Subject: Spin rinse dryer for 200 mm wafers

We build wet-process equipment for small fabs and university clean rooms. After the last bath their wafers need a rinse in deionised water and must come out dry. We want a free-standing spin rinse dryer that takes one full cassette at a time, and expect to sell 150 a year.

The PFA cassette holds 25 wafers of 200 x 0.725 mm, 53 g each, at 6.35 pitch. It is 203 long, 233 wide over its top flanges, 211 high and 125 across its feet, weighs 1.7 kg and must stay below 100 °C. Recipes dry at up to 1,800 rpm. Door to door, a cassette may take 10 minutes, and it must stop upright so that it can be lifted out. The rinse must be able to end on the resistivity of the waste water.

With its door shut the machine may fill 600 x 800 mm of floor, its own pipe ends included, and stand 1,550 high, with the loading opening centred 1,000 to 1,300 up. One person rolls it into place, so keep it under 140 kg loaded. It is then tied to seismic brackets with two M10 bolts, 240 apart and 107.5 above the floor at the rear.

At the rear it gets water at 2.1 to 2.8 bar (3/4 inch tube, 20 l/min at most), nitrogen at 2.1 to 2.4 bar (1/2 inch tube, 320 l/min at most), a 1/4 inch water return, drain and exhaust in 1-1/2 inch schedule 40 pipe, and 240 V, 20 A through an IEC 60320 C20 inlet. No water may stand in the supply line between runs.

Nobody may reach a turning rotor, even if power or nitrogen fails. From full speed it must stand within 30 s of an emergency stop. Nothing that touches the rinse water may corrode.

We have plastics, sheet-metal, machining and welding shops, and suppliers for castings, forgings, extrusions, mouldings, printed parts, springs, rubber and surface treatment.

The designer's answer:

## What the spinning cassette asks for

I design for 2,000 rpm (209 rad/s), a margin over the 1,800 asked. Cassette and wafers weigh 1.7 + 25 x 0.053 = 3.0 kg. The cassette's corners swing on a circle of about 300 mm.

The wafers sit 10 mm below the spin axis. Each then presses into its slot with 0.053 x 0.010 x 209² = 23 N. That press only beats gravity above √(9.81/0.010) = 31 rad/s, or 300 rpm. Below that the wafers would fall out when upside down, so the rotor needs bars over the cassette's open side.

## One cassette on a leaning axis

| Choice | Taken | Rejected, and why |
|---|---|---|
| Load | One cassette on the axis | Two opposed cassettes: each wafer's centre is at least 106 off the axis and presses with 246 N; every run needs a second load |
| Axis | Rises 10° to the door; gravity seats the load with 3.0 x 9.81 x sin 10° = 5 N | Level: needs a catch on the cassette |
| Bearings | Both behind the bowl | One at each end: the front one blocks loading |
| Drive | Motor on the rotor's shaft | Belt: more bearings, and a wearing part that sheds dust |
| Door | Inflated seal | Latched gasket: at 1 N/mm round 384 mm it needs 1.2 kN by hand |
| Stopping upright | Cam and roller | Positioning by the motor's Hall sensors: six poles give 18 steps, 20° each |
| Controller | Below the bowl | Beside it: 470 + 400 = 870 wide, over the 600 allowed |

With the controller below, leaks need a path. Sumps in the head's base lead them to a drip tray over the drain box. The controller has a closed roof with lips.

## Rotor and bowl

The rotor is two 8 mm plates, 349 across, joined by four cassette rails with ribs, two side supports and a tie. The rails leave 3.0 mm over the cassette's flanges, 1.4 over its feet and 2.0 in height. At 90 °C the PFA grows by 1.9, 1.0 and 1.7.

The bowl's bore is 384. Nozzle tips clear the rotor by 8.9 mm. A scoop leaves the bowl's floor on a tangent, so the swirling water runs into it.

## A door its seal can't hold alone

The 378 mm window enters the rim with 3 mm all round. Its seal stands 1.5 mm off the rim when vented. At 1.2 bar its 2.2 mm crown presses with 0.12 x π x 384 x 2.2 = 320 N in all, and friction holds the door. A non-return valve and a detented pilot keep the pressure without mains or nitrogen.

But the handle is twice as far from the hinge as the seal's middle, so even at a friction coefficient of 1 a pull of 320 / 2 = 160 N opens the door on a turning rotor. A bolt that a spring shuts and a solenoid draws only at standstill must lock it; for a mains failure it needs an override too. Still to be worked out are how it catches the handle, what pull it must bear, and a standstill signal that no single fault can feign.

## Motor, seals and stop

About 19 kg turns, with a radius of gyration near 0.12 m: 0.27 kg m² and 6 kJ. At 1.8 N m it reaches speed in 0.27 x 209 / 1.8 = 31 s, drag aside.

Rotor and load, about 14 kg, hang 145 mm ahead of the front bearing, and the bearings are 111.5 apart. The front 6206 carries 137 x 256.5 / 111.5 = 315 N from them and about 40 N from the hub and its drive plate, little for its size. A lip seal and a ferrofluid seal stand between bowl and bearings.

When the contactor drops, its break contacts put the motor on a braking resistor.

For the last turn, a 140 N piston works a lever of 90 to 55, which puts 229 N on a heart-shaped cam. The cam rises 12 mm in half a turn: 229 x 12/π = 0.87 N m.

## Water, gas and heat

Ten nozzles of 1.5 l/min at 2.4 bar give the rinse, and ten more the gas. A 3.3 mm orifice meters 270 l/min of nitrogen. Warming that by 50 °C takes 5.2 g/s x 1.04 x 50 = 270 W; two 375 W cartridges leave the rest for warm-up. Two 290 W blankets warm the bowl.

A trickle of 0.35 l/min from under the rinse valve's seat returns to the facility. In the drain box a weir 46 high keeps the resistivity probe, at 30, under water.

## Pieces, materials and processes at 150 a year

| Pieces | Material | Process, and what it asks of the shape |
|---|---|---|
| Stand, shroud, drain box | PP sheet, mostly 12.7 and 9.5 | Routed and hot-gas welded; grooves 2.5 deep locate stand and shroud |
| Base frame | 304 tube, 25 x 3 | Sawn at 45°, TIG welded |
| Faceplate, cheeks, rear panel, positioner plate | 304 | Laser; some folded |
| Bowl | 316L | Laser, rolled, welded; rim turned |
| Rotor's front ring | Duplex steel 1.4462 | Laser, milled; welded to its bars with duplex filler |
| Rotor's back plate, ribs, supports | 316L | Laser, milled; tenons locate the bars for welding |
| Cassette rails, retaining rods | 316LN | Formed; ground bar |
| Shaft, hub, cam | 17-4PH | Turned or milled, hardened, ground |
| Bulkhead, motor housing and bells | 6061-T6 | Routed; turned |
| Door ring; window | PP; acrylic | Routed; milled and polished |
| Manifolds, valve bodies | PVDF | Milled and drilled |
| Nozzles, swirl cores | PVDF | Injection moulded: 3,000 of each a year justify moulds |
| Drain elbow | Silicone | Pressed in a mould |
| Controller case | 5052-H32 | Laser, folded |

PP at 12.7 mm weighs 11.5 kg/m²; 2 mm stainless sheet would weigh 15.8.

Bought are the motor kit and its drive, bearings, shaft and door seals, stop cylinder, pilot valves, filter, heaters, switches, fittings, casters, latches and fasteners.

## Order of assembly

1. Weld base frame and stand; fit the casters to the frame while their screws can be reached from above; join both; add drain box and controller.
2. Weld bowl and faceplate; add manifolds, nozzles, heaters, cheeks and bulkhead.
3. Bolt in the finished motor with its seals, and set the hub on its nose.
4. Add valves, gas heater, stop lever, cam and cylinder; then draw the hub tight from the rear.
5. Lower this frame with its rubber mounts onto the head's base; add rear panel, tubes, rotor and door.
6. Set the head on the stand, then fit shroud and service panel.

## Verdict on each target

The model that follows still lacks the door's bolt, a latching emergency stop and the outriggers; it can't be released without all three.

| Target | Verdict |
|---|---|
| 600 x 800 x 1,550 | Met: 568 over swivelled caster pedals, 721 over the drain stubs, 1,403 high |
| Opening at 1,000 to 1,300 | Met: 1,176 |
| Under 140 kg | Estimated 115 kg; to be weighed |
| 1,800 rpm | Designed for 2,000, where the front ring's yield is 1.5 times its estimated stress; fatigue of its corners and welded bars over all starts to be worked out, rotor strength to be tested |
| Cassette below 100 °C | Gas held at 70, bowl thermostats at 82, contactor drops above 90; overshoot to be tested |
| 10 minutes | Planned: 60 s rinse, 10 s purge, 31 s run-up, 300 s dry, under 30 s stop, 60 s handling, 491 s in all; dryness to be tested |
| Stops upright | 0.87 N m against seal drag; to be tested |
| Rinse ends on resistivity | Met in hardware: probe at 30 behind the 46 weir, wired to the logic board, whose program isn't shown yet |
| Water 20 l/min | Met: 16.6 at 2.8 bar, trickle included |
| Nitrogen 320 l/min | Met: 270 at 2.4 bar |
| No standing water | Met: return trickle; nitrogen blows out the rinse manifold |
| Connections, M10 brackets | Met: 3/4, 1/2 and 1/4 inch unions, two 48.3 stubs, C20 inlet; 11 mm holes 240 apart, 107.5 up |
| 20 A supply | Met: 1,900 / 240 = 7.9 A |
| Door held without supplies | Not met: pressure is kept, but 160 N at the handle is enough to open it, with supplies too; the bolt must be added, friction to be tested |
| Standstill in 30 s | Estimated 24 s; to be tested, with the seals' drag, as the resistor's torque fades with the speed. STOP is only momentary: a latching emergency stop must be added |
| No corrosion | Met in materials only: stainless steel, fluoropolymers, PP, acrylic, FKM, EPDM, silicone; the steel's welds must be pickled, which the model doesn't call for yet |

Weak spots, open until settled as each says:

- The corners of the front ring's mouth see an estimated 245 MPa at 2,000 rpm, about the yield of 316L. At 1,800 it is 0.81 of that, 198 MPa. A rotor that may burst needs more margin, so the front ring is of duplex steel 1.4462, which at 100 °C still yields at 360 MPa, 1.5 times the stress, but is harder to mill. This is the first thing to test.
- The rotor is balanced for a full cassette. Each missing wafer adds 23 N, so part lots need dummy wafers. Whether users will load them is still to be asked of the buyer.
- The head rocks on its mounts near 1,400 rpm, by estimate, and passes through this on every run. How far it swings there must be worked out from the residual unbalance; if that nears the 0.5 mm at which the controller brakes, the mounts' rubber must damp more.
- Before it is tied down, a sideways push of 1,128 x 177 / 1,403 = 142 N at the top tips it. It should bear a fifth of its weight, 226 N, so outriggers whose wheels touch the floor 226 x 1,403 / 1,128 = 281 mm from the centre of gravity on all four sides must stay on the base frame until the brackets hold it. This need is missed: how they fasten to the frame, clear of the swivelling casters, and how their wheels are set to the floor are still to be worked out.
- While the mains are off, the door is released only under the shroud, by the override of the seal's pilot. One within reach from outside, for standstill only, must be designed together with the bolt's.

design.py (build123d, millimetres) builds the pieces and their assembly, and ends with product, the parts list, where each made piece names the folder of its shop programs. Its other words: bodies: what moves as one, the first standing still; joins: how the copies of a body hold; joints: a tree, each at 0 in the pose drawn; after: joints that move first; stops: copies that meet at the end of a range; loops: pins that close a linkage; followers: pushed along until they touch; springs: their two ends; cables: drawn only; order: each copy with the way it comes from, and how far; show: about six seconds of the product at work; gas: the working gas of a hot-air engine; along: threaded on before the wire is fixed; bends: pressed aside as the other moves; yearly: how many are made in a year; spec: the ratings, loads, sizes and flows of such a product; drives: what moves each axis; tools: tool points with their payload; harnesses: wires and cables with their ends, holds and runs, cut to length; tolerances: datums, sizes and fits that matter, by piece. Part 1 of 7:

FILE: design.py
"""Single-bowl spin rinse dryer for one cassette of 200 mm wafers, on a wheeled stand."""

from math import asin, atan2, cos, degrees, hypot, radians, sin, sqrt, tan

from build123d import *


X, Y, Z = Vector(1, 0, 0), Vector(0, 1, 0), Vector(0, 0, 1)
CUT = Mode.SUBTRACT
SIDES = (-1, 1)
PITCH = {3: 0.5, 4: 0.7, 5: 0.8, 6: 1, 8: 1.25, 10: 1.5}
BSP_1_8, BSP_3_8, BSP_3_4 = 9.7, 16.7, 26.4  # pipe threads at their major diameters: the ports are ISO 7-1 Rp, and the fittings' taper R threads seal in them with PTFE tape
PITCH.update({BSP_1_8: 0.907, BSP_3_8: 1.337, BSP_3_4: 1.814})
CORE_HOLE = {**{d: round(d - pitch, 1) for d, pitch in PITCH.items()}, BSP_1_8: 8.6, BSP_3_8: 15, BSP_3_4: 24.25}
PORT_DEEP = {BSP_1_8: 9, BSP_3_8: 13, BSP_3_4: 17}
ENGAGED, STAND_OFF = {BSP_1_8: 6.5, BSP_3_8: 10, BSP_3_4: 13}, {BSP_1_8: 2, BSP_3_8: 3, BSP_3_4: 5}  # a tight taper thread, inside and outside its port
BREAK = 0.5  # chamfer on turned edges
CLEAR = {3: 3.4, 4: 4.5, 5: 5.5, 6: 6.6, 8: 9}
TAPPER, TAPPER_PILOT, TAPPER_CLEAR, TAPPER_DEEP = 4.2, 3.3, 4.8, 18  # thread-forming screws in the polypropylene


def polar(radius, angle, about=(0, 0)):
    return (about[0] + radius * cos(radians(angle)), about[1] + radius * sin(radians(angle)))


def circle_of(count, diameter, start=0):
    return [polar(diameter / 2, start + 360 * k / count) for k in range(count)]


def corners_of(x, y, about=(0, 0)):
    return [(about[0] + i * x, about[1] + j * y) for i in SIDES for j in SIDES]


def at(point, way=Z, across=None):
    """A place whose z runs along way."""
    return Plane(origin=point, z_dir=way, x_dir=across).location


# ---- Stand: y = 0 at the front edges of its sides
SHEET = 12.7
STAND_HALF, STAND_DEPTH = 261, 686
STAND_IN, BACK_Y = STAND_HALF - SHEET, STAND_DEPTH - SHEET
CASTER_HEIGHT, RAIL, RAIL_WALL, RAIL_CORNER = 95, 25, 3, 4
STAND_FOOT = CASTER_HEIGHT + RAIL
STAND_TOP, KINK_Z, DECK_TOP = 920, 568, 905
SETBACK = 84
LEAN = degrees(atan2(SETBACK, KINK_Z - STAND_FOOT))
RAIL_SCREW_Y, RAIL_PILOT = (210, 385, 560), 23
RAIL_HOLES = [(y - RAIL_SCREW_Y[1], SHEET / 2) for y in RAIL_SCREW_Y]
ANCHORS, ANCHOR_HOLE = [(s * 120, 0, RAIL / 2) for s in SIDES], 11  # M10 bolts tie the rear rail to the facility's seismic brackets
FLOOR_FRONT = 116
SHELF_Z, SHELF_Y, SHELF_TIE, SHELF_TONGUE = 540, (70, 450), (-155, 525), 60  # the tongue carries the mains cable
CASTER_IN, CASTER_HOLES, CASTER_PLATE, CASTER_PLATE_T = 56, 21.5, 80, 6
CASTER_X, CASTER_BORES = STAND_HALF - CASTER_IN, corners_of(CASTER_HOLES, CASTER_HOLES, (CASTER_IN - RAIL,) * 2)
WHEEL_D, WHEEL_W, TRAIL, CASTER_UNDER = 76, 30, 28, CASTER_HEIGHT - 3
CASTERS = [((s * CASTER_X, y, 0), turn) for s, y, turn in (
    (-1, SETBACK + CASTER_IN, 125), (1, SETBACK + CASTER_IN, 0), (-1, STAND_DEPTH - CASTER_IN, 0), (1, STAND_DEPTH - CASTER_IN, 0))]
CASTER_BOLTS = [hole for p, _ in CASTERS for hole in corners_of(CASTER_HOLES, CASTER_HOLES, p)]
DRAIN_WAY = ((0, 110), (285, 530))
CABLE_WAY, SIGNAL_WAY = ((-155, -100), (465, 550)), ((122, 162), (525, 585))  # no water joint stands over either
WAY_ROUND, KERB_WALL = 15, 6
INLET_AT, INLET_SCREWS = (-150, 560), corners_of(32, 27)
INLET_BODY, INLET_TABS = (32.4, 24.6, 24), {"L": (-6.5, -4, -32), "N": (6.5, -4, -32), "PE": (0, 4, -32)}

# ---- Service panel
PANEL_HALF, PANEL_Y, PANEL_TOP, PANEL_BEND = 246.8, 12, 917, 25
KNUCKLE, KNUCKLE_PITCH, KNUCKLES, LEAF_T, LEAF_WRAP = 6, 12.7, 38, 1.2, 20
PIANO_Y, PIANO_Z = 91.5, STAND_FOOT + KNUCKLE / 2
PIANO_SCREWS, PIANO_SCREW_IN = [-225 + 90 * k for k in range(6)], 13
HINGE_TAPS, PANEL_PILOT = [(x, RAIL, PIANO_Z - PIANO_SCREW_IN - CASTER_HEIGHT) for x in PIANO_SCREWS], (2.2, 10)
PANEL_OPEN = 75
LATCH_X, LATCH_Z, LATCH_W, LATCH_H, LATCH_BEVEL, LATCH_HOLE = 212.5, 816.5, 38, 87, 1.2, (30, 76)
LATCH_PIVOT, LATCH_OPEN, PAWL_BACK = (0, 20, -4), 60, -33
KEEPER_W, KEEPER_H = 70, 29.5
PLUG_AT, PLUG_D, PLUG_HOLE = (LATCH_X, 877), 24, 19
POCKET_SCREWS = [(-76, 871), (76, 871), (0, 757)]
POCKET_Z, POCKET_SIZE, POCKET_BACK, POCKET_RECESS = 745, (180, 138, 20), 5, ((-64, 64), (24, 148), 8)
POCKET_TAPS = [(x, z - POCKET_Z) for x, z in POCKET_SCREWS]
PANEL_OFF = (PANEL_Y - PIANO_Y) * cos(radians(LEAN)) + (KINK_Z - PIANO_Z) * sin(radians(LEAN))
RAIL_BEHIND, PANEL_BEHIND = SETBACK + RAIL - PIANO_Y, PANEL_OFF + SHEET
PANEL_ACROSS, PANEL_ALONG = Y.rotate(Axis.X, LEAN), Z.rotate(Axis.X, LEAN)
PANEL_PILOTS = [X * x + PANEL_ACROSS * PANEL_BEHIND + PANEL_ALONG * PIANO_SCREW_IN for x in PIANO_SCREWS]
STAY_ARM, STAY_PIN, STAY_W, STAY_T, STAY_EYE = 250, (150, 385), 26, 3, 14
STAY_BLOCK, STAY_BLOCK_T, STAY_SHOULDER, STAY_THREAD = 36, 25, 12, (10, 20)
STAY_PIVOT = polar(STAY_ARM, 90 + LEAN, polar(PANEL_BEHIND + STAY_BLOCK / 2, LEAN, (PIANO_Y, PIANO_Z)))
FRICTION_WASHER, STAY_WASHER, STAY_SPRING = (12.2, 24, 1.5), (13, 24, 2.5), (12.2, 20, 0.6, 1.8)  # bore, outside, thickness, and the spring's free height
STAY_X, STAY_GRIP = STAND_IN - STAY_BLOCK_T - STAY_T - FRICTION_WASHER[2], 10

# ---- Housings of the welded panels
DADO, DADO_W, DADO_ROUND, DADO_RUN = 2.5, SHEET + 0.2, 5.5, 6  # each groove runs on past its panel
HOUSED_W, DECK_FRONT = 2 * (STAND_IN + DADO), PANEL_Y + SHEET
SHELF_DADO, DECK_DADO = ((z - STAND_FOOT, z - STAND_FOOT + DADO_W) for z in (SHELF_Z, DECK_TOP - SHEET))
FLOOR_DADO = (-DADO_RUN, SHEET)
SIDE_DADOS = [((BACK_Y, STAND_DEPTH + DADO_RUN), (-DADO_RUN, STAND_TOP - STAND_FOOT + DADO_RUN)), ((FLOOR_FRONT - DADO_RUN, STAND_DEPTH), FLOOR_DADO),
              ((SHELF_Y[0] - DADO_RUN, SHELF_Y[1] + DADO_RUN), SHELF_DADO), ((DECK_FRONT - DADO_RUN, STAND_DEPTH), DECK_DADO)]
BACK_DADOS = [((-HOUSED_W / 2 - DADO_RUN, HOUSED_W / 2 + DADO_RUN), heights) for heights in (FLOOR_DADO, DECK_DADO)]
KEEPER_DADOS = [((s * LATCH_X - KEEPER_W / 2 - DADO_RUN, s * LATCH_X + KEEPER_W / 2 + DADO_RUN), (DECK_FRONT - DADO_RUN, DECK_FRONT + SHEET)) for s in SIDES]

# ---- Head: x right, y up the leaning face and z out of it, from the bowl's centre on the faceplate
TILT = 10
FACE_FOOT, BOWL_UP = (0, 42.5, 932.5), 247.5
HEAD = Pos(FACE_FOOT) * Rot(90 - TILT, 0, 0) * Pos(0, BOWL_UP, 0)
UP, OUT = Z.rotate(Axis.X, -TILT), -Y.rotate(Axis.X, -TILT)
FACE_HALF, FACE_LOW, FACE_HIGH, FACE_T = 222, -247, 219, 4
BASE_T, BASE_FRONT, HEAD_BACK, HEAD_TOP = 25, 27, 650, 1403
BASE_TOP = DECK_TOP + BASE_T
SHROUD_T, SHROUD_IN, SHROUD_ROUND = 9.5, 225.5, 3
SHROUD_DADOS = [((BASE_FRONT + 80, HEAD_BACK + DADO_RUN), (HEAD_TOP - DECK_TOP - SHROUD_T, HEAD_TOP - DECK_TOP + DADO_RUN))]
SHROUD_SCREWS = [(y, STAND_TOP + 5) for y in (70, 335, 600)]
BOWL_WAY = ((-80, 110), (130, DRAIN_WAY[1][1]))
SUMPS = [((90, 203), (145, 430)), ((90, 215), (400, 495)), ((0, 108), (510, 622)), ((60, 205), (597, 622))]  # they lead a leak past the cable ways to the bowl's
SUMP_DEEP, SUMP_ROUND = 5, 12
DECK_SCREWS = corners_of(180, 255, (0, 325))
REAR_T, REAR_Y, REAR_LIP = 2, HEAD_BACK - 2, 24
REAR_FOOT_X, REAR_SIDE_Z = (-135, 0, 135), (1150, 1360)
LAMPS, LAMP_THREAD = [(-199, 212.5 - 16.25 * k) for k in range(3)], 8
BUTTONS, BUTTON_THREAD, BUTTON_TRAVEL = [(s * 171, -198.5) for s in SIDES], 16, 3
NAMEPLATE_AT, NAMEPLATE = (170, 194), (102, 50, 0.5)
GROMMET_AT, DOOR_SENSOR_AT = (-203, -123.5), (202, 66)

# ---- Bowl
BOWL_R, BOWL_T, RIM_R, RIM_LONG, RIM_NECK, RIM_T, RIM_ROUND = 192, 2.5, 204, 19, 197, 10, 1.5
BOWL_DEEP, BOWL_BACK_T = 316, 6
SCOOP_START, SCOOP_LIP, SCOOP_FLAT, SCOOP_R, SCOOP_CURL = -110, -70, 119, 25, 151.5
DRAIN_AT = polar(SCOOP_FLAT, SCOOP_START + 90, polar(BOWL_R - SCOOP_R, SCOOP_START))
SPIGOT_D, SPIGOT_LONG, HOSE_D = 54, 50, 59
LUGS, LUG_D, LUG_LONG = circle_of(4, 230, 45), 22, 14
RINSE_ANGLE, DRY_ANGLE = 32, 137
BOWL_PLUG_Z, BOWL_PLUG_D = -15, 12
BOWL_PLUG_HOLE = 4
NOZZLES = [-40 - 25.4 * k for k in range(10)]
NOZZLE_STEM, NOZZLE_HEX, NOZZLE_CORNERS, NOZZLE_TIP, NOZZLE_ORIFICE, NOZZLE_THROAT = 10, (12.7, 5), 14, 8.5, 1.8, 6
SWIRL_D, SWIRL_LONG, SWIRL_SEAT, SWIRL_ROOM, SWIRL_SLOT, SWIRL_SLOTS = 6.2, 4, 3, 3.4, 1.3, 4  # 1.5 l/min a nozzle at 2.4 bar
MANIFOLD_FRONT, MANIFOLD_LONG, MANIFOLD_W, MANIFOLD_H, GASKET_T, GASKET_GAP = -26, 274, 54, 28, 2, 1.5
MANIFOLD_R = BOWL_R + BOWL_T + GASKET_GAP + MANIFOLD_H / 2
MANIFOLD_REAR, STUD_OFF, NOZZLE_HOLE, STUD_HOLE, GALLERY = MANIFOLD_FRONT - MANIFOLD_LONG, 21, 11, 6, 11  # a hot manifold grows 1.5 along its studs
STUD_FUSED, STUD_RELIEF = 0.04, 7  # the relief clears the stud's weld flange
GALLERY_PLUG = (12, 7)  # M12 x 1
GASKET_W, GASKET_BED = 20, 28  # the manifold lands on the shell beside this bed, and so squeezes its gasket by 12 to 25%
GASKET_ANGLES = [s * degrees(GASKET_W / 2 / (BOWL_R + BOWL_T)) for s in SIDES]
MANIFOLD_STUDS = [(s * STUD_OFF, -75 - 63.5 * k) for k in range(4) for s in SIDES]
BLANKET, BLANKET_ANGLES, BLANKET_Z = (197, 152, 1.5), (-25, 205), -165
BLANKET_PAD, PAD_SIZE = 20 - BLANKET[1] / 2, 26

# ---- Frame
BULK_FRONT, BULK_T, BULK_HALF, BULK_LOW = -BOWL_DEEP - BOWL_BACK_T - LUG_LONG, 12, 212, -155
BULK_REAR = BULK_FRONT - BULK_T
CHEEK_T, CHEEK_TAP, CHEEK_SCREWS, CHEEK_STUDS = 3, 15, (-135, -65, 5), [(197, -153), (197, -192)]
CHEEK_EDGE, CHEEK_TIES = [(-140, -110), (45, BULK_FRONT + 20)], (0.1, 0.45, 0.8)
SLING_EYES, SLING_EYE = [(-165, -70), (-40, -290)], 22  # the head is lifted by four hooks before its shroud goes on
MOUNT_D, MOUNT_H, MOUNT_X, MOUNT_Y, MOUNT_SUNK = 40, 20, 189, (115, 520), (18, 15)
MOUNTS = [(s * MOUNT_X, y) for s in SIDES for y in MOUNT_Y]
CHEEK_Z = BASE_TOP + MOUNT_H

# ---- Door
RING_D, RING_BORE, RING_BACK, RING_T, RING_FLATS = 405, 250, 5, 19, (-197, 191)
RING_ROUND, BORE_ROUND = 5, 2
DOOR_SCREWS, DOOR_SCREW_SEAT, DOOR_SCREW_SUNK, DOOR_TAP = circle_of(8, 330), 10.5, 4, 12
WINDOW_D, WINDOW_T, PANE_D, BEZEL_D, BEZEL_T = 378, 19, 184, 257, 6
BEZEL_SEAT, BEZEL_CONE = BEZEL_D + 0.6, [(RING_BORE - 2, BEZEL_T - 0.15), (PANE_D, 2)]
CHANNEL_D, CHANNEL_W, CHANNEL_Z = 364, 8, -7
SEAL_D, SEAL_WALL, SEAL_FOLD, SEAL_FOOT, SEAL_STEM = 381, 0.8, (0.6, 2.5), 1.5, (4, 8)  # fold: gap and depth; stem: its hole and length
FEED_R, FEED_ANGLE, BARB = 170, 215, (8, 0, 4)
HINGE_X, HINGE_Z, HINGE_TOP, HINGE_HALF, BLOCK_FROM, BLOCK_LONG = -205.5, 12, 21, 69.5, 71, 31  # the height screw moves the door 1.5 each way
BLOCK_TONGUE, HINGE_PIN, PULL_TAP = (24, 8, 2), (6, 40), 6  # a tongue locates each block in the faceplate for welding
PIN_LOCK, DOOR_PLATE_T, DOOR_PLATE_IN, PLATE_SCREWS = 50, 4, 157, corners_of(172, 28)
PLATE_RECESSES = [((s * (DOOR_PLATE_IN - 0.5), s * 210), (-HINGE_HALF - 0.5, HINGE_HALF + 0.5), 5.5) for s in SIDES]
PLATE_TAP, PLATE_SINK, PLATE_CORNER, ELBOW_POCKET = 9, 9.2, 6, (polar(FEED_R + 2, FEED_ANGLE), 20, 9)
LEAF_HALF, PIN_DEEP, EDGE_ROUND, BUSH_DEEP, BLOCK_TAP = 7.5, 27.5, 3, 9, 22
LEAF_SCREWS, LEAF_TAP = [(0, y) for y in (-PIN_LOCK, 0, PIN_LOCK)], 6
HANDLE_OUT, HANDLE_TOP, HANDLE_WALL, HANDLE_FOOT = 205, 32, 4, 3
DOOR_OPEN = 180

# ---- Rotor and load
ROTOR_D, ROTOR_T, ROTOR_FRONT, ROTOR_FLOOR = 349, 8, -85, -290
ROTOR_SPAN = ROTOR_FRONT - ROTOR_T - ROTOR_FLOOR
MOUTH_R, MOUTH_TOP, MOUTH_FOOT = 119, 104.5, (68, -121)
CASSETTE_TOP, CASSETTE_FOOT = (116.5, 96), (62.5, -115)
TOP_SEAT, LOW_SEAT, RAIL_T = (118, 98), (63.2, CASSETTE_FOOT[1]), 2  # at 90 C the cassette gains 1.9 across its flanges, 1 across its feet and 1.7 in height
RAIL_LIP, RAIL_LAND, RAIL_WEB, RAIL_SLOT, RAIL_SLOTS = 11, 11, 17, (12, 6), [(11, 18 * (k - 4.5)) for k in range(10)]
RIB_DEEP, RIB_T, RIB_ANGLE = 19, 4, 45  # at 2000 rpm, with a whole wall of the cassette, rail and rib bend with 100 MPa, 200 in the notches at their ends
LEAD_IN, RAIL_BEVEL, RAMP_W = 30, 1.5, 6
RAMPS, RAMP_HIGH = [(s * x, y) for x, y in ((110, MOUTH_TOP), (59, MOUTH_FOOT[1])) for s in SIDES], MOUTH_TOP - TOP_SEAT[1] - RAIL_BEVEL
ROD_R, ROD_ANGLES, ROD_D, RETAINER_T = 100, (68, 112), 9.5, 6  # upside down, the cassette lies on its top rails 1.2 before its wafers reach the sleeves
ROD_LONG = ROTOR_FRONT - ROTOR_FLOOR + ROTOR_T
SLEEVE_BORE, SLEEVE_D, SLEEVE_LONG = ROD_D - 0.2, 12.7, ROTOR_FRONT - ROTOR_FLOOR - 3
TIE_R, TIE_DEEP, TIE_T = 129, 12, 6  # on edge it bends with 75 MPa
SUPPORT_ANGLES, SUPPORT_T, SUPPORT_MID = (-14.5, 194.5), 6, 8.5
TENON_W, TENON_LONG, MORTISE_DEEP = 6, 3, 3.3  # tenons locate each bar in both plates for welding
RIB_MIDDLES = [polar(2 * RAIL_T + RIB_DEEP / 2, RIB_ANGLE, (x - RAIL_T, abs(y) - RAIL_T)) for x, y in (LOW_SEAT, TOP_SEAT)]
MORTISES = [((s * x, up * y), s * up * RIB_ANGLE, RIB_T) for (x, y), up in zip(RIB_MIDDLES, SIDES) for s in SIDES]
MORTISES += [((0, TIE_R), 90, TIE_T), *((polar(MOUTH_R + SUPPORT_MID, a), a, SUPPORT_T) for a in SUPPORT_ANGLES)]
PILOT_D, PILOT_LEAD, ROTOR_BOLTS, ROTOR_DOWELS = 33, 1, circle_of(4, 177.8), [(57, 0), (-55, 0)]  # the unequal dowels let the rotor seat one way round only
BOLT_SEAT, BOLT_SUNK, BOLT_WASHER, DOWEL_D, DOWEL_HOLE = 9.5, 4.2, (5.3, 9, 0.6), 8, 8.2
TRIM_SCREWS = [(-119, 0), (119, 0), (0, -116), (0, 118)]
WEIGHT_D, WEIGHT_T, FRONT_WEIGHTS, BACK_WEIGHTS = 22, 7, [(-146, 31), (88, 122)], [(-96, 104), (135, -46)]  # balance a full cassette in two planes: dummy wafers make up a part lot
BALANCE_SPOT = (12.7, 1)
BALANCE_SPOTS = [polar(166, a) for a in (93, 87.5, 82.5, 77.5, 64.5, 59.5, 170, 184.5, 190, -45)]
BALANCE_HOLES = [(-6, 146, 8), (0, 139.5, 5), (21, 143, 5.5), (126, 75, 5), (-76, -134.5, 11), (-41, -141.5, 8.5), (0, -141, 8.5)]
# wafer slots 200: 25 places at 6.35, the first 25.4 from the H-bar end, 203 long
WAFER_D, WAFER_T, WAFER_PITCH, FIRST_WAFER, WAFERS, CASSETTE_LONG = 200, 0.725, 6.35, 25.4, 25, 203
WAFER_OFF, SLOT_W = -10, 1.7

# ---- Drive
TIGHT, SNUG, K5 = 0.03, 0.02, 0.01  # interference of a press fit, play of a register, and a bearing's journal over its bore
DRIVE_FACE, DRIVE_D, DRIVE_T, HUB_D, HUB_END = ROTOR_FLOOR - ROTOR_T, 196, 10, 40, -346
HUB_FLANGE, HUB_SCREWS, HUB_SINK = (80, 6), circle_of(6, 62), 13.8
HUB_LEAD = (36.5, 4.5)  # DIN 3760: diameter and length of the cone that opens the seal's lip
NOSE_D, NOSE_Z, DRIVE_PIN_AT, DRIVE_PIN = 25, -314, (8.5, 0), (4, 12)  # the nose stands 4 before the lip, and centres the hub before that reaches it
NOSE_FLOOR, DRAWBOLT_TAP, PIN_SOCKET = NOSE_Z + 1 - DRIVE_FACE, 14, (4.2, 6)
BELL_FACE, BELL_PILOT, BELL_FLANGE, BELL_FLANGE_T, BELL_SUNK = BULK_REAR + 6, 104, 170, 10, (10, 9)
FRONT_BEARING, REAR_BEARING, ROLLER = (30, 62, 16, 40.2), (25, 52, 15, 33.6), (6, 19, 6, 10.2)  # 6206, 6205, 626
FRONT_SEAT, MOTOR_FRONT, MOTOR_LONG, MOTOR_D, STATOR_D = -366, -372, 90, 130, 110
SHAFT_SPACER = (FRONT_BEARING[0] + 0.1, 39, HUB_END - FRONT_SEAT - FRONT_BEARING[2])
ADAPTER_D, ADAPTER_GAP, ADAPTER_SUNK, ADAPTER_TAP = 100, 0.3, (8, 6), 10
ADAPTER_SPIGOT, ADAPTER_FACE, ADAPTER_NOSE = (z - BELL_FACE for z in (FRONT_SEAT + FRONT_BEARING[2], BULK_FRONT + LUG_LONG - 2, -BOWL_DEEP))
LIP_SEAL, FERRO_SEAL, ADAPTER_BORE = (52, 7), (54, 10), 44
# the adapter's nose centres the bowl, and its O-ring is squeezed 20% in the bowl's bore, whatever the lengths behind it
BOWL_EYE, EYE_LEAD, ADAPTER_PLUG, BOWL_CORD = 68, 1, 67.85, 2.5
SEAL_GROOVE, SEAL_GROOVE_Z = (BOWL_EYE - 4, 3.3), ADAPTER_NOSE - 3
FERRO_Z, CIRCLIP, CIRCLIP_GROOVE = ADAPTER_SPIGOT + 9, (2, 5, 6.7, 2.5), (57, 2.15)  # DIN 472 54: thickness, back, lugs and their eyes; groove
WEEP_D, WEEP_Z, WEEP_ANGLE = 3, 14.5, -70
MOTOR_REAR, REAR_BELL_T, BELL_TAP, BELL_BORES = MOTOR_FRONT - MOTOR_LONG, 19, 12, (55, 27)
FIN_ROOT, FIN_GAP, FINS = 118, 4, [30 + 7.5 * k for k in range(6)]
CORE_Z, CORE_LONG, WINDING_D, WINDING_HEAD, STATOR_BORE, STATOR_SLOTS = -392, 48, 98, 12, 62, 18
STATOR_TIGHT, STATOR_SCREW = 0.08, (0, MOTOR_D / 2, 25)
YOKE_BORE, YOKE_D, MAGNET_T, POLES = 32, 54, 3, 6
GLAND_R, GLAND_Z, GLAND_PITCH = MOTOR_D / 2 - 1.5, MOTOR_REAR + 14, 1.5
MOTOR_GLANDS = [(247.5, 16, 23), (202.5, 12, 19)]  # angle, thread and seat, for the phases and for the Hall sensors
MOTOR_BOLTS, BELL_SCREWS, ADAPTER_SCREWS = circle_of(4, 152), circle_of(4, 120, 45), circle_of(4, 89)
PLATE_T, PLATE_END, PLATE_SINK_D = 6, 100, 11.4
PLATE_Z = MOTOR_REAR - REAR_BELL_T - PLATE_T
CAM_Z, CAM_T, CAM_LONG, CAM_R, CAM_RISE, CAM_BORE, CAM_HUB, CAM_HOLE = -495, 8, 16, 24, 12, 20, 32, 12
DISC_D, DISC_T, SPEED_TRACK, INDEX_TRACK, DISC_WINDOWS = 110, 1, 50, 42.5, 30
DISC_Z, SHAFT_END, SHAFT_BORE, SHAFT_COLLAR, SHAFT_THREAD, RELIEF = CAM_Z - CAM_LONG - DISC_T, -520, 9, 37, (17, 1), 2
KEY, KEYWAY_FLOOR, KEYWAY_TOP = (14, 6), CAM_BORE / 2 - 3.5, CAM_BORE / 2 + 2.8  # DIN 6885
KEY_Z, TAB_SLOT, TAB_FLOOR = CAM_Z - CAM_LONG / 2, 4, 6.8  # the slot takes the tab of an MB 3 washer
# diameter and rear end of each step: nose, front journal, collar, seat of the magnet rotor, neck, rear journal, neck, seat of the cam, thread
SHAFT_STEPS = [(NOSE_D - SNUG, HUB_END - 1), (FRONT_BEARING[0] + K5, FRONT_SEAT), (SHAFT_COLLAR, CORE_Z), (YOKE_BORE + TIGHT, CORE_Z - CORE_LONG - 1), (YOKE_BORE - 2, MOTOR_REAR),
               (REAR_BEARING[0] + K5, MOTOR_REAR - REAR_BEARING[2] - 1), (REAR_BEARING[0] - 2, CAM_Z), (CAM_BORE - SNUG, DISC_Z + 0.2), (SHAFT_THREAD[0], SHAFT_END)]
SHAFT_RELIEFS = [(FRONT_BEARING[0] - 0.6, FRONT_SEAT), (YOKE_BORE - 0.6, CORE_Z - RELIEF), (REAR_BEARING[0] - 0.6, MOTOR_REAR - RELIEF), (15.5, SHAFT_STEPS[-2][1] - RELIEF)]
LEVER_AT, LEVER_ARMS, STROKE = (47.5, -55), (55, 90), 25
PIVOT_D, PIVOT_LONG, THRUST_WASHER, LEVER_FLOAT = 8, 8, (8.1, 13, 1), 0.4
LEVER_T = PIVOT_LONG - 2 * THRUST_WASHER[2] - LEVER_FLOAT
LEVER_Z = PLATE_Z - (PIVOT_LONG + LEVER_T) / 2
LEVER_SWING = degrees(asin(STROKE / LEVER_ARMS[1]))
DETENT_AT = polar(LEVER_ARMS[0], 90 + LEVER_SWING, LEVER_AT)
CAM_LOW = degrees(atan2(DETENT_AT[1], DETENT_AT[0]))
CAM_HOLES = [polar(-25, CAM_LOW + a) for a in (-36, 0, 36)]  # toward balance
SPRING_ARM, SPRING_LONG, SPRING_Z, POST_D, POST_COLLAR = 25, 42, -504, 4, 7
LEVER_SPRING = {"wire": 0.8, "outer": 8, "active_coils": 23, "free_length": 32, "fitted_length": SPRING_LONG}  # 4 N at rest, 7 N on the cam
PISTON_AT = (LEVER_AT[0] + ROLLER[1] / 2, LEVER_AT[1] + LEVER_ARMS[1], -503)
CYLINDER_X, CYLINDER_BLOCK, BLOCK_EYE, ROLLER_RISE, TAPPET_HEAD = 84, (16, 60, 32), 18, 2, 5.3
CYLINDER_BORE, CYLINDER_W, CYLINDER_LONG, CYLINDER_ROD, ROD_OUT = 32, 47, 44 + STROKE, 12, 7  # ISO 21287: bore, E, ZA, MM and WH
CYLINDER_TAPS, CYLINDER_TAP, ROD_TAP = corners_of(16.25, 16.25), 16, 12  # ISO 21287: TG 32.5 with M6, BG, and AF with M8
CYLINDER_ROOM, CYLINDER_MOUTH = (16, 53), (CYLINDER_W / 2, 0, CYLINDER_LONG - 8)
CYLINDER_SCREWS = [s * hypot(*CYLINDER_TAPS[0]) for s in SIDES]  # it stands on a corner, and is held across its diagonal
SENSOR_AT, SENSOR_BOARD, SENSOR_HOLES, SENSOR_RISE = (-61.5, 0), (45, 40), [(-13.5, -14), (-13.5, 14)], 19

# ---- Valves, sealed by a diaphragm for water and by bellows for nitrogen: heights from the face of the block, depths into it
BLOCK_W, BLOCK_H, OUTLET_DEEP, INLET_DEEP, OUTLET_REACH = 64, 60, 16, 39, 18.5
CHAMBER_D, CHAMBER_DEEP, SEAT_D, SEAT_DEEP, ORIFICE, LIFT = 30, 23, 15, 10, 11, 3
DIAPHRAGM_D, DIAPHRAGM_T, DIAPHRAGM_EYE, DIAPHRAGM_GAP, BONNET_SPIGOT = 38, 1.5, 8, 1.2, 2
LEDGE_DEEP = BONNET_SPIGOT + DIAPHRAGM_GAP
BELLOWS = {"outer": 26, "inner": 17, "ply": 0.08, "folds": 10, "free_length": 8, "fitted_length": 9}
FLANGE_T, FLANGE_WEB, GAS_STEM, GAS_HEAD = 4.5, 1, 10, 3
GAS_ORIFICE = 3.3  # meters 270 l/min at 2.4 bar
GAS_LEDGE, GAS_SEAT_DEEP = BONNET_SPIGOT + FLANGE_T + 0.1, BONNET_SPIGOT + FLANGE_WEB + BELLOWS["fitted_length"] + GAS_HEAD
ACTUATOR_D, PISTON_D, STEM_D, BONNET_FLOOR, BONNET_TOP, PILOT_Z, BONNET_WEEP = 63, 45, 14, 14, 32, 17, (2, 2.5)
PISTON_Z, STEM_TAP, POPPET_STUD, POPPET_RELIEF = (18, 26), 15.5, 14, (4.6, 1.5)
CORD, GROOVE_W, GROOVE_DEEP = 2, 2.7, 1.65
VALVE_GROOVES = [(STEM_D, 5), (PISTON_D, 20.7)]  # the bore that each O-ring seals, and its groove's lower flank
CAP_T, CAP_DOME, CAP_TOP, CAP_VENT, SPRING_POCKET, SPRING_FOOT = 8, 30, 52, 3, 21, 22
VALVE_SPRING = {"wire": 2.5, "outer": 20, "active_coils": 5, "free_length": 40, "fitted_length": 26}  # 178 N shut, 216 N open, against 110 N of water; the pilot gives 300 N at 2.1 bar
SPRING_ROOF, CAP_SCREWS, CAP_TAP = SPRING_FOOT + VALVE_SPRING["fitted_length"], circle_of(4, 54, 45), 11

# ---- Water and nitrogen
VALVE_FACE = BULK_REAR - BLOCK_H
PORT_Z = VALVE_FACE + OUTLET_DEEP
TUBE_1_4, TUBE_1_2, TUBE_3_4 = (6.35, 1.2, 19), (12.7, 1.6, 38), (19.05, 1.6, 57)  # outside, wall, bend radius
SOCKET, FITTING_LONG = 12, 30
RINSE_PORT, DRY_PORT = polar(MANIFOLD_R, RINSE_ANGLE), polar(MANIFOLD_R, DRY_ANGLE)
VALVE_AT, VALVE_SCREWS = (RINSE_PORT[0], -10), [(-26, -26), (26, 26)]
ELBOW_REACH = (25, 45)
GAS_AT, GAS_SEATS, GAS_SCREWS = (52, 190), [(-44, 0), (44, 0)], [(-70, 26), (70, -26)]  # dry valve, purge valve
GAS_LONG, BLEED_AT, BLEED_TAP = 2 * GAS_SEATS[1][0] + BLOCK_W, polar((CHAMBER_D + SEAT_D) / 4, 0, GAS_SEATS[0]), 11
# thread, mouth, way in, and the bore that goes on from it with its depth
WATER_PORTS = {"supply": (BSP_3_4, (0, -BLOCK_W / 2, INLET_DEEP), Y, 14, BLOCK_W / 2 + 3), "rinse": (BSP_3_8, (0, BLOCK_W / 2, OUTLET_DEEP), -Y, CORE_HOLE[BSP_3_8], OUTLET_REACH),
               "purge": (BSP_1_8, (-BLOCK_W / 2, 0, OUTLET_DEEP), X, CORE_HOLE[BSP_1_8], OUTLET_REACH), "return": (BSP_1_8, (-BLOCK_W / 2, 0, INLET_DEEP), X, 5, BLOCK_W / 2)}
GAS_PORTS = {"supply": (BSP_3_8, (GAS_LONG / 2, 0, INLET_DEEP), -X, CORE_HOLE[BSP_1_8], GAS_LONG - BLOCK_W / 2), "regulator": (BSP_1_8, (30, BLOCK_W / 2, INLET_DEEP), -Y, 5, BLOCK_W / 2),
             "flow": (BSP_1_8, (GAS_SEATS[0][0], BLOCK_W / 2, OUTLET_DEEP), -Y, CORE_HOLE[BSP_1_8], OUTLET_REACH),
             "dry": (BSP_3_8, (-GAS_LONG / 2, 0, OUTLET_DEEP), X, CORE_HOLE[BSP_3_8], OUTLET_REACH), "purge": (BSP_1_8, (GAS_SEATS[1][0], -BLOCK_W / 2, OUTLET_DEEP), Y, CORE_HOLE[BSP_1_8], OUTLET_REACH),
             "pilot": (BSP_1_8, (14, -BLOCK_W / 2, INLET_DEEP), Y, 5, BLOCK_W / 2), "switch": (BSP_1_8, (-14, BLOCK_W / 2, INLET_DEEP), -Y, 5, BLOCK_W / 2)}
REGULATOR_PORT, PUSH_IN = (26, 0, 12), (0, 0, 15)  # mouths for 4 mm hose
FILTER_Z, FILTER_X, FILTER_LONG, FILTER_D, FILTER_CLIPS, CLIP_SCREWS, CLIP_PILOT = -494, -70, 140, 60, (-100, -40), 20, 14
GAS_UNION, UNION_IN, FILTER_TURN = (-190, -80), 32, 200
WATER_CORNER, WATER_RISE = -489, 200  # the upright leg gives with 4 N/mm, for the shock mounts and for fitting
WATER_NECK, GAS_NECK, RETURN_NECK = 30, 22, 16  # threads of the bulkhead unions
RETURN_CORNER = (96, -125)  # 0.35 l/min trickle from under the rinse valve's seat back to the facility, so that no water stands in the line
HEATER_TOP, HEATER_BLOCK, HEATER_BORES, HEATER_BORE, HEATER_SCREWS = 50, (70, 160, 30), 34, CORE_HOLE[BSP_3_8], (-22, -118)
HEATER_X, HEATER_SENSORS, SENSOR_TAP = DRY_PORT[0] + HEATER_BORES / 2, (-52, -88), 9
HEATER_LINK = (BSP_1_8, (HEATER_BLOCK[0] / 2, 22 - HEATER_BLOCK[1], 0), -X, CORE_HOLE[BSP_1_8], (HEATER_BLOCK[0] + HEATER_BORES) / 2)
PIPE_PLUG = 8  # DIN 906 R1/8
HEATER_PROBE, PROBE_TOP = (BSP_1_8, (-HEATER_BLOCK[0] / 2, -19, 0), X, CORE_HOLE[BSP_1_8], 13), 16  # in the outlet, past the second cartridge
HEATER_SPACER = (CLEAR[5], 14, BULK_REAR - PORT_Z - HEATER_BLOCK[2] / 2)
CELL, CELL_FACE, EMITTERS, EMITTER_TOP = (32, 40, 67), MANIFOLD_REAR - FITTING_LONG - 10, (-19, -37), 26
CELL_PORTS = {"outlet": (BSP_3_8, (0, 0, 0), -Z, CORE_HOLE[BSP_3_8], CELL[2] - 10), "inlet": (BSP_3_8, (0, -CELL[1] / 2, PORT_Z - CELL_FACE), Y, CORE_HOLE[BSP_3_8], OUTLET_REACH),
              **{f"emitter {k}": (BSP_1_8, (0, CELL[1] / 2, z), -Y, CORE_HOLE[BSP_1_8], OUTLET_REACH) for k, z in enumerate(EMITTERS, 1)}}
HV_AT, HV_CASE, HV_EARS, HV_HEADER, HV_OUTLETS = (-96, 180), (50, 40, 24), (31, 3), (-12, 27, 12), [(29, s * 11, 16) for s in SIDES]
HV_TAPS = [(HV_AT[0], HV_AT[1] + s * HV_EARS[0]) for s in SIDES]
BANK_AT, BANK_SCREWS, BANK_PORT, BANK_EXHAUST = (-35, 114), [(-45, 14), (45, -14)], (-40, -6, -20), (-28, -22, -19)
BANK_OUTLETS, BANK_INLET, BANK_SEAL_INLET = [(x, -14, -40) for x in range(-32, 33, 16)], (52, 12, -19), (40, -4, -19)
UNIT_TAPS = [(x + u, y + v) for (x, y), places in ((VALVE_AT, VALVE_SCREWS), (GAS_AT, GAS_SCREWS), (BANK_AT, BANK_SCREWS)) for u, v in places]
UNIT_TAPS += [(HEATER_X, HEATER_TOP + y) for y in HEATER_SCREWS]
BOX_SIZE, BOX_Z, BOX_EARS = (170, 238, 125), 690, 210
BOX_IN = (BOX_SIZE[0] - 2 * SHEET, BOX_SIZE[1] - 2 * SHEET)
BOX_Y = BACK_Y - BOX_SIZE[1] / 2
STUB_D, STUB_BORE, STUB_LONG, STUBS = 48.3, 40.9, 60, [(-36, 33), (36, 95)]  # 1-1/2 inch schedule 40: drain, exhaust
BOX_SCREWS, PROBE_AT, WEIR_TOP = corners_of(96, 45, (0, BOX_SIZE[2] / 2)), (-36, 30), 46
HATCH, HATCH_Z, LID_HIGH, LID_SCREWS, LID_GASKET, LID_GAP = (156, 30), 77, 56, corners_of(96, 17), 3, 2
SCREEN, SCREEN_T, SCREEN_GROOVE = (BOX_IN[0] - 1, BOX_SIZE[1] - SHEET + LID_GAP + 2 * DADO - 0.5), 5, (BOX_IN[0] + 6, 5.4)
SCREEN_Z = HATCH_Z - HATCH[1] / 2
DRIP_TRAY, DRIP_FLOOR, DRIP_RIM, DRIP_HOLE, HOSE_HOLE = (BOX_SIZE[0], 410, 20), 9.5, 8, 12, 65
HOSE_CORNER, HOSE_BEND, HOSE_BORE = -438, 70, SPIGOT_D - 0.5  # the elbow is stretched over its spigot

# ---- Controller
CONTROL, CONTROL_T, CONTROL_LIP, DRIP_LIP = (400, 360, 100), 2, 24, 10
CONTROL_AT = Pos(0, sum(SHELF_Y) / 2, SHELF_Z + SHEET)
CONTROL_FEET, COVER_SCREWS = corners_of(185, 165), [(y, 15) for y in (-120, 120)]
BOARD_RISE, BOARD_T, BOARD_HOLE = 10, 1.6, 3.2
LOGIC_AT, LOGIC_BOARD, LOGIC_HOLES, BUZZER_AT, BUZZER_Z = (108, -120), (100, 70), corners_of(45, 30), (25, -26), 20
RELAY_AT, RELAY_BOARD, RELAY_HOLES = (108, -2), (150, 100), [*corners_of(70, 45), (30, -43), (-26, 30)]
BOARD_POSTS = [(x + u, y + v) for (x, y), places in ((LOGIC_AT, LOGIC_HOLES), (RELAY_AT, RELAY_HOLES)) for u, v in places]
SUPPLY_AT, DRIVE_AT, SSR_AT, DIN_AT, STRIP_AT, TRAY_EARTH = (-30, -75), (-130, -80), [(25, 100), (73, 100)], (-51, 85), (-148, 85), (-182, 22)
SUPPLY_EARS, DRIVE_EARS, SSR_EARS, DIN_EARS, STRIP_EARS = (71, 2), (76, 3), (24, 3), (47, 1), (37, 3)  # from the middle to each hole, and thickness there
CONTROL_STUDS = [(x, y + s * half, ear) for (x, y), (half, ear) in ((SUPPLY_AT, SUPPLY_EARS), (DRIVE_AT, DRIVE_EARS), *((p, SSR_EARS) for p in SSR_AT)) for s in SIDES]
CONTROL_STUDS += [(x + s * half, y, ear) for (x, y), (half, ear) in ((DIN_AT, DIN_EARS), (STRIP_AT, STRIP_EARS)) for s in SIDES]
DIN_LONG, DIN_PLACES = 105, (-21, 6, 23.5, 35.5)  # contactor, two fuses, heater relay
RESISTOR_AT, RESISTOR_CASE, RESISTOR_EARS, RESISTOR_LEADS = (25, 68), (40, 100, 20), (56, 2), (0, 50, 15)  # on the rear wall
RESISTOR_STUDS = [(RESISTOR_AT[0] + s * RESISTOR_EARS[0], RESISTOR_AT[1]) for s in SIDES]
KEYPAD_X, BREAKER_X, FRONT_MID, CONTACTOR_SIZE = 90, -55, 62, (35.8, 82, 72)
SOCKETS = [(-75, 72), (-112, 72), (108, 55), (140, 55), (172, 55), (-149, 72), (156, 25)]  # heater, motor, valve, panel, probe, Hall and sensor sockets
MAINS_GLAND = (-160, 25)
SOCKET_MOUTH, SOCKET_BACK = (0, 0, 14), (0, 0, -15)

# ---- Terminals, in the coordinates of their units
POLE, LUG_T = 8, 0.8
STRIP_POLES, HEAD_POLES = ("E", "PE", "L0", "N0", "L1", "N1", "N2", "DRIVE_L"), ("GAS_N", "GAS_HOT", "GAS_L", "BOWL_L", "BOWL_N", "PE", "E")  # E and PE are bridged
STRIP_FRONT, STRIP_REAR = ({f"{pole}{tier}": (POLE * (k - 3.5), s * 16, z) for k, pole in enumerate(STRIP_POLES) for tier, z in (("a", 17), ("b", 9))} for s in SIDES)
HEAD_ENTRIES = {f"{pole}{row}": (POLE * (k - 3), y, 20) for k, pole in enumerate(HEAD_POLES) for row, y in (("a", 0), ("b", POLE), ("c", -POLE))}
SUPPLY_PINS = {name: (9.5 * k - 33.5, 64.5, 26) for k, name in enumerate(("L", "N", "PE", "0V", "24V", "COM", "5V"))}
DRIVE_PINS = {name: (10 * k - 30, 70, 24) for k, name in enumerate(("L", "N", "PE", "U", "V", "W", "E"))}
HALL_HEADER, COMMAND_HEADER = (2, 62, 38), (30, 62, 38)
CONTACTOR_POLES = [(12, "1", "2"), (4, "R1", "R2"), (-4, "R3", "R4"), (-12, "3", "4")]  # the inner two are break contacts
CONTACTOR_REAR = {rear: (x, 41, 25) for x, rear, _ in CONTACTOR_POLES}
CONTACTOR_FRONT = {**{front: (x, -41, 25) for x, _, front in CONTACTOR_POLES}, "A1": (-4, -41, 43), "A2": (4, -41, 43)}
RELAY_COIL, RELAY_CONTACT = ({name: (0, s * 43, z) for name, z in zip(names, (43, 30))} for s, names in zip(SIDES, (("A1", "A2"), ("11", "14"))))
FUSE_IN, FUSE_OUT = ((0, s * 39, 25) for s in SIDES)
SSR_PINS = dict(zip("3142", [(x, y, 26) for x, y in corners_of(14, 22)]))
BREAKER_TABS = dict(zip("3142", [(x, y, -44) for x, y in corners_of(5.5, 8)]))
BUTTON_TABS, THERMOSTAT_TABS, SWITCH_TABS = ({"1": (-x, 0, z), "2": (x, 0, z)} for x, z in ((4, -44), (5, 17), (6, 36)))
BANK_HEADER = (-25, 28, -17)
HEAD_STRIP_AT, HEAD_STRIP_EARS = (-36, -120), (33, 3)
FRAME_EARTH, PANEL_EARTH, BOWL_EARTH, HEATER_EARTH = (43, -115), (30, 22), (-70, -170), -152
STRIP_TAPS = [(HEAD_STRIP_AT[0] + s * HEAD_STRIP_EARS[0], HEAD_STRIP_AT[1]) for s in SIDES]
WIRING_TAPS = [FRAME_EARTH, *STRIP_TAPS, *HV_TAPS]
WIRE_HOLES, WIRE_HOLE, PLATE_TIES, PLATE_HALF, SADDLE_H = [(170, -140), (-170, -140)], 8, [(84, -56), (-42, -56), (30, 56)], 66, 5


def head(x, y, z=0):
    """A point of the head's frame, in the product's."""
    return (HEAD * Pos(x, y, z)).position


def face_y(z):
    """How far back the faceplate's plane lies at height z."""
    return FACE_FOOT[1] + (z - FACE_FOOT[2]) * tan(radians(TILT))


def swung(point, angle):
    """Where a point (y, z) of the service panel lies when that is open by angle."""
    y, z = point[0] - PIANO_Y, point[1] - PIANO_Z
    return polar(hypot(y, z), degrees(atan2(z, y)) + angle, (PIANO_Y, PIANO_Z))

def below_edge(share, inset):
    """A point (y, z) on a cheek's web: a share of the way up its sloping edge, and inset from it."""
    low, high = (Vector(p) for p in CHEEK_EDGE)
    return tuple(low + (high - low) * share + (high - low).normalized().cross(Z) * inset)[:2]


STAY_SHUT, STAY_OPEN = ((Vector(STAY_PIN) - Vector(swung(STAY_PIVOT, a))).length for a in (0, PANEL_OPEN))
STAY_WAY = (Vector(0, *STAY_PIN) - Vector(0, *STAY_PIVOT)).normalized()
HOSE_DOWN = head(*DRAIN_AT, HOSE_CORNER)
WATER_Y = VALVE_AT[1] - BLOCK_W / 2 - ELBOW_REACH[0]
WATER_BEND = head(VALVE_AT[0], WATER_Y, WATER_CORNER)
WATER_IN, GAS_INLET = WATER_BEND + Z * WATER_RISE, head(*GAS_UNION, FILTER_Z)
WATER_OUT = head(*RETURN_CORNER, VALVE_FACE + INLET_DEEP)
FILTER_MID = head(FILTER_X, GAS_AT[1], FILTER_Z)
CLIP_REACH = REAR_Y - REAR_T - FILTER_MID.Y


# ---- Features, used inside BuildPart

def outline(corners, plane=Plane.XY):
    """A sketch through corners (x, y), (x, y, radius) or (x, y, -chamfer)."""
    with BuildSketch(plane) as sketch:
        Polygon(*[c[:2] for c in corners], align=None)
        for x, y, size in (c for c in corners if len(c) == 3):
            corner = sketch.vertices().sort_by_distance((x, y, 0))[0]
            if size > 0:
                fillet(corner, size)
            else:
                chamfer(corner, -size)
    return sketch.sketch


def oblong(xs, ys, radius=None):
    return [(x, y, radius) if radius else (x, y) for x, y in ((xs[0], ys[0]), (xs[1], ys[0]), (xs[1], ys[1]), (xs[0], ys[1]))]


def span(size, middle=0):
    return (middle - size / 2, middle + size / 2)


def both_sides(half):
    """A symmetric outline from its right half."""
    return [*half, *((-c[0], *c[1:]) for c in reversed(half))]


def prism(corners, ends, plane=Plane.XY, mode=Mode.ADD):
    extrude(outline(corners, plane.offset(ends[0])), amount=ends[1] - ends[0], dir=plane.z_dir, mode=mode)


def block(xs, ys, zs, radius=None, mode=Mode.ADD):
    prism(oblong(xs, ys, radius), zs, mode=mode)


def turned(profile, mode=Mode.ADD):
    """Revolves corners (diameter, z) about z."""
    revolve(outline([(c[0] / 2, *c[1:]) for c in profile], Plane.XZ), Axis.Z, mode=mode)


def sector(radii, angles, ends, about=(0, 0), mode=Mode.ADD):
    """Part of a ring about z."""
    plane = Plane(origin=about, x_dir=polar(1, angles[0]), z_dir=polar(1, angles[0] - 90))
    revolve(outline(oblong(radii, ends), plane), Axis((*about, 0), Z), angles[1] - angles[0], mode=mode)


def barrel(d, length, start=(0, 0, 0), way=Z, mode=Mode.ADD):
    with Locations(at(start, way)):
        Cylinder(d / 2, length, align=(Align.CENTER, Align.CENTER, Align.MIN), mode=mode)


def hexagon(flats, length, start=(0, 0, 0), way=Z, mode=Mode.ADD):
    prism(circle_of(6, flats / cos(radians(30))), (0, length), Plane(origin=start, z_dir=way), mode)


def holes(places, d, depth, way=Z):
    with Locations(*[at(p, way) for p in places]):
        Cylinder(d / 2, depth, align=(Align.CENTER, Align.CENTER, Align.MIN), mode=CUT)


def sink(places, d, way=Z, angle=90):
    with Locations(*[at(p, way) for p in places]):
        Cone(d / 2, 0, d / 2 / tan(radians(angle / 2)), align=(Align.CENTER, Align.CENTER, Align.MIN), mode=CUT)


def drill(places, d, depth, way=Z):
    """Blind holes that end in the drill's point."""
    holes(places, d, depth, way)
    sink([Vector(p) + way * depth for p in places], d, way, 118)


def tap(places, d, depth, way=Z):
    """Blind threads, drilled three pitches deeper."""
    holes(places, d, depth, way)
    drill(places, CORE_HOLE[d], depth + 3 * PITCH[d], way)


def port(thread, mouth, way, bore, depth):
    """A pipe thread, and the passage behind it."""
    tap([mouth], thread, PORT_DEEP[thread], way)
    drill([mouth], bore, depth, way)


def taper_stud(thread, flats, high):
    """A fitting's taper thread and hexagon; z = 0 on the port's face."""
    barrel(thread, ENGAGED[thread] + STAND_OFF[thread], (0, 0, -ENGAGED[thread]))
    hexagon(flats, high, (0, 0, STAND_OFF[thread]))


def level(places, z):
    return [(*p[:2], z) for p in places]


def dados(grooves, floor):
    """Routed housings for the edges of other panels."""
    for xs, ys in grooves:
        block(xs, ys, (floor, floor + DADO), DADO_ROUND, CUT)


def flange(corner, along, turns, width, leg, t):
    """A right-angled bend, inner radius t, at the outer corner's middle. The web runs off along and ends 3 t short of the corner."""
    plane = Plane(origin=corner, x_dir=along, z_dir=along.cross(turns))
    prism([(3 * t, 0), (3 * t, t), (t, t, t), (t, leg), (0, leg), (0, 0, 2 * t)], span(width), plane)


def tabs(tips, wide, long):
    """Flat terminals that end at these points; long is negative where they point down."""
    for x, y, z in tips.values():
        block(span(0.8, x), span(wide, y), sorted((z - long, z)))


def clamps(mouths, top):
    """The wire entries of screw terminals in the faces toward y, and the wells of their screws."""
    for x, y, z in mouths:
        inward = Y * (-1 if y > 0 else 1)
        holes([(x, y, z)], 4, 8, inward)
        holes([Vector(x, y, top) + inward * 6], 5, 2, -Z)


def header(mouth, wide, thick, high, way=Z):
    """The shroud that takes a plug."""
    plane = Plane(origin=mouth, x_dir=X, z_dir=way)
    prism(oblong(span(wide + 2), span(thick + 2)), (-high, 0), plane)
    prism(oblong(span(wide + 0.2), span(thick + 0.2)), (-6, 0), plane, CUT)


# ---- Shapes that several pieces share

def ring(bore, d, length):
    with BuildPart() as part:
        barrel(d, length)
        holes([(0, 0)], bore, length)
    return part.part


def pin(d, length):
    with BuildPart() as part:
        barrel(d, length)
        chamfer(part.edges().filter_by(GeomType.CIRCLE), 0.5)
    return part.part


def bush(bore, d, length, edge=BREAK):
    with BuildPart() as part:
        turned(oblong((bore, d), (0, length), -edge))
    return part.part


def coil_spring(wire, outer, fitted_length, **_):
    return ring(outer - 2 * wire, outer, fitted_length)


def o_ring(mean, cord):
    with BuildPart() as part:
        Torus(mean / 2, cord / 2)
    return part.part


def cap_screw(d, length, low=False):
    """ISO 4762, or DIN 7984 with its low head."""
    across, key = {3: (5.5, 2.5), 4: (7, 3), 5: (8.5, 4), 6: (10, 5), 8: (13, 6)}[d]
    high, key = (0.7 * d, key - 1) if low else (d, key)
    with BuildPart() as part:
        turned([(0, -length), (d, -length), (d, 0), (across, 0), (across, high - 0.1 * d), (0.9 * across, high), (0, high)])
        hexagon(key, 0.55 * high, (0, 0, high), -Z, CUT)
    return part.part


def button_screw(d, length):
    """ISO 7380."""
    across, key = {4: (7.6, 2.5), 5: (9.5, 3), 6: (10.5, 4)}[d]
    with BuildPart() as part:
        turned([(0, -length), (d, -length), (d, 0), (across, 0), (across, 0.1 * d), (0.7 * across, 0.55 * d, 0.3 * d), (0, 0.55 * d)])
        hexagon(key, 0.35 * d, (0, 0, 0.55 * d), -Z, CUT)
    return part.part


def pan_screw(d, length):
    """ISO 7045, and the pointed thread-forming screws."""
    across, high = {2.9: (5.5, 2.4), 3: (5.6, 2.4), 4: (8, 3.1), 4.2: (8, 3.5), 5: (9.5, 3.7)}[d]
    tip = [(d, -length)] if d in PITCH else [(0.2 * d, -length), (d, 0.8 * d - length)]
    with BuildPart() as part:
        turned([(0, -length), *tip, (d, 0), (across, 0), (across, high, 0.55 * high), (0, high)])
        for x, y in ((0.9, 0.2), (0.2, 0.9)):
            block(span(x * d), span(y * d), (high / 2, high), mode=CUT)
    return part.part


def sunk_screw(d, length):
    """ISO 10642."""
    with BuildPart() as part:
        turned([(0, -length), (d, -length), (d, -0.62 * d), (2.24 * d, 0), (0, 0)])
        hexagon(0.6 * d, 0.44 * d, way=-Z, mode=CUT)
    return part.part


def shoulder_screw(d, shoulder, thread, length):
    """A head as in ISO 7379, on a short shoulder at f9; z = 0 where that seats."""
    across, high = {8: (13, 5.5), 12: (18, 9)}[d]
    with BuildPart() as part:
        turned([(0, -length), (thread, -length), (thread, 0), (d - 0.04, 0), (d - 0.04, shoulder), (across, shoulder), (across, shoulder + high), (0, shoulder + high)])
        hexagon(d / 2, 0.55 * high, (0, 0, shoulder + high), -Z, CUT)
    return part.part


def nut(d, flats, high):
    with BuildPart() as part:
        hexagon(flats, high)
        holes([(0, 0)], d, high)
    return part.part


def lock_nut(d, flats, high, overall):
    """ISO 7040."""
    with BuildPart() as part:
        hexagon(flats, high)
        turned([(0, high), (0.94 * flats, high), (0.8 * flats, overall), (0, overall)])
        holes([(0, 0)], d, overall)
    return part.part
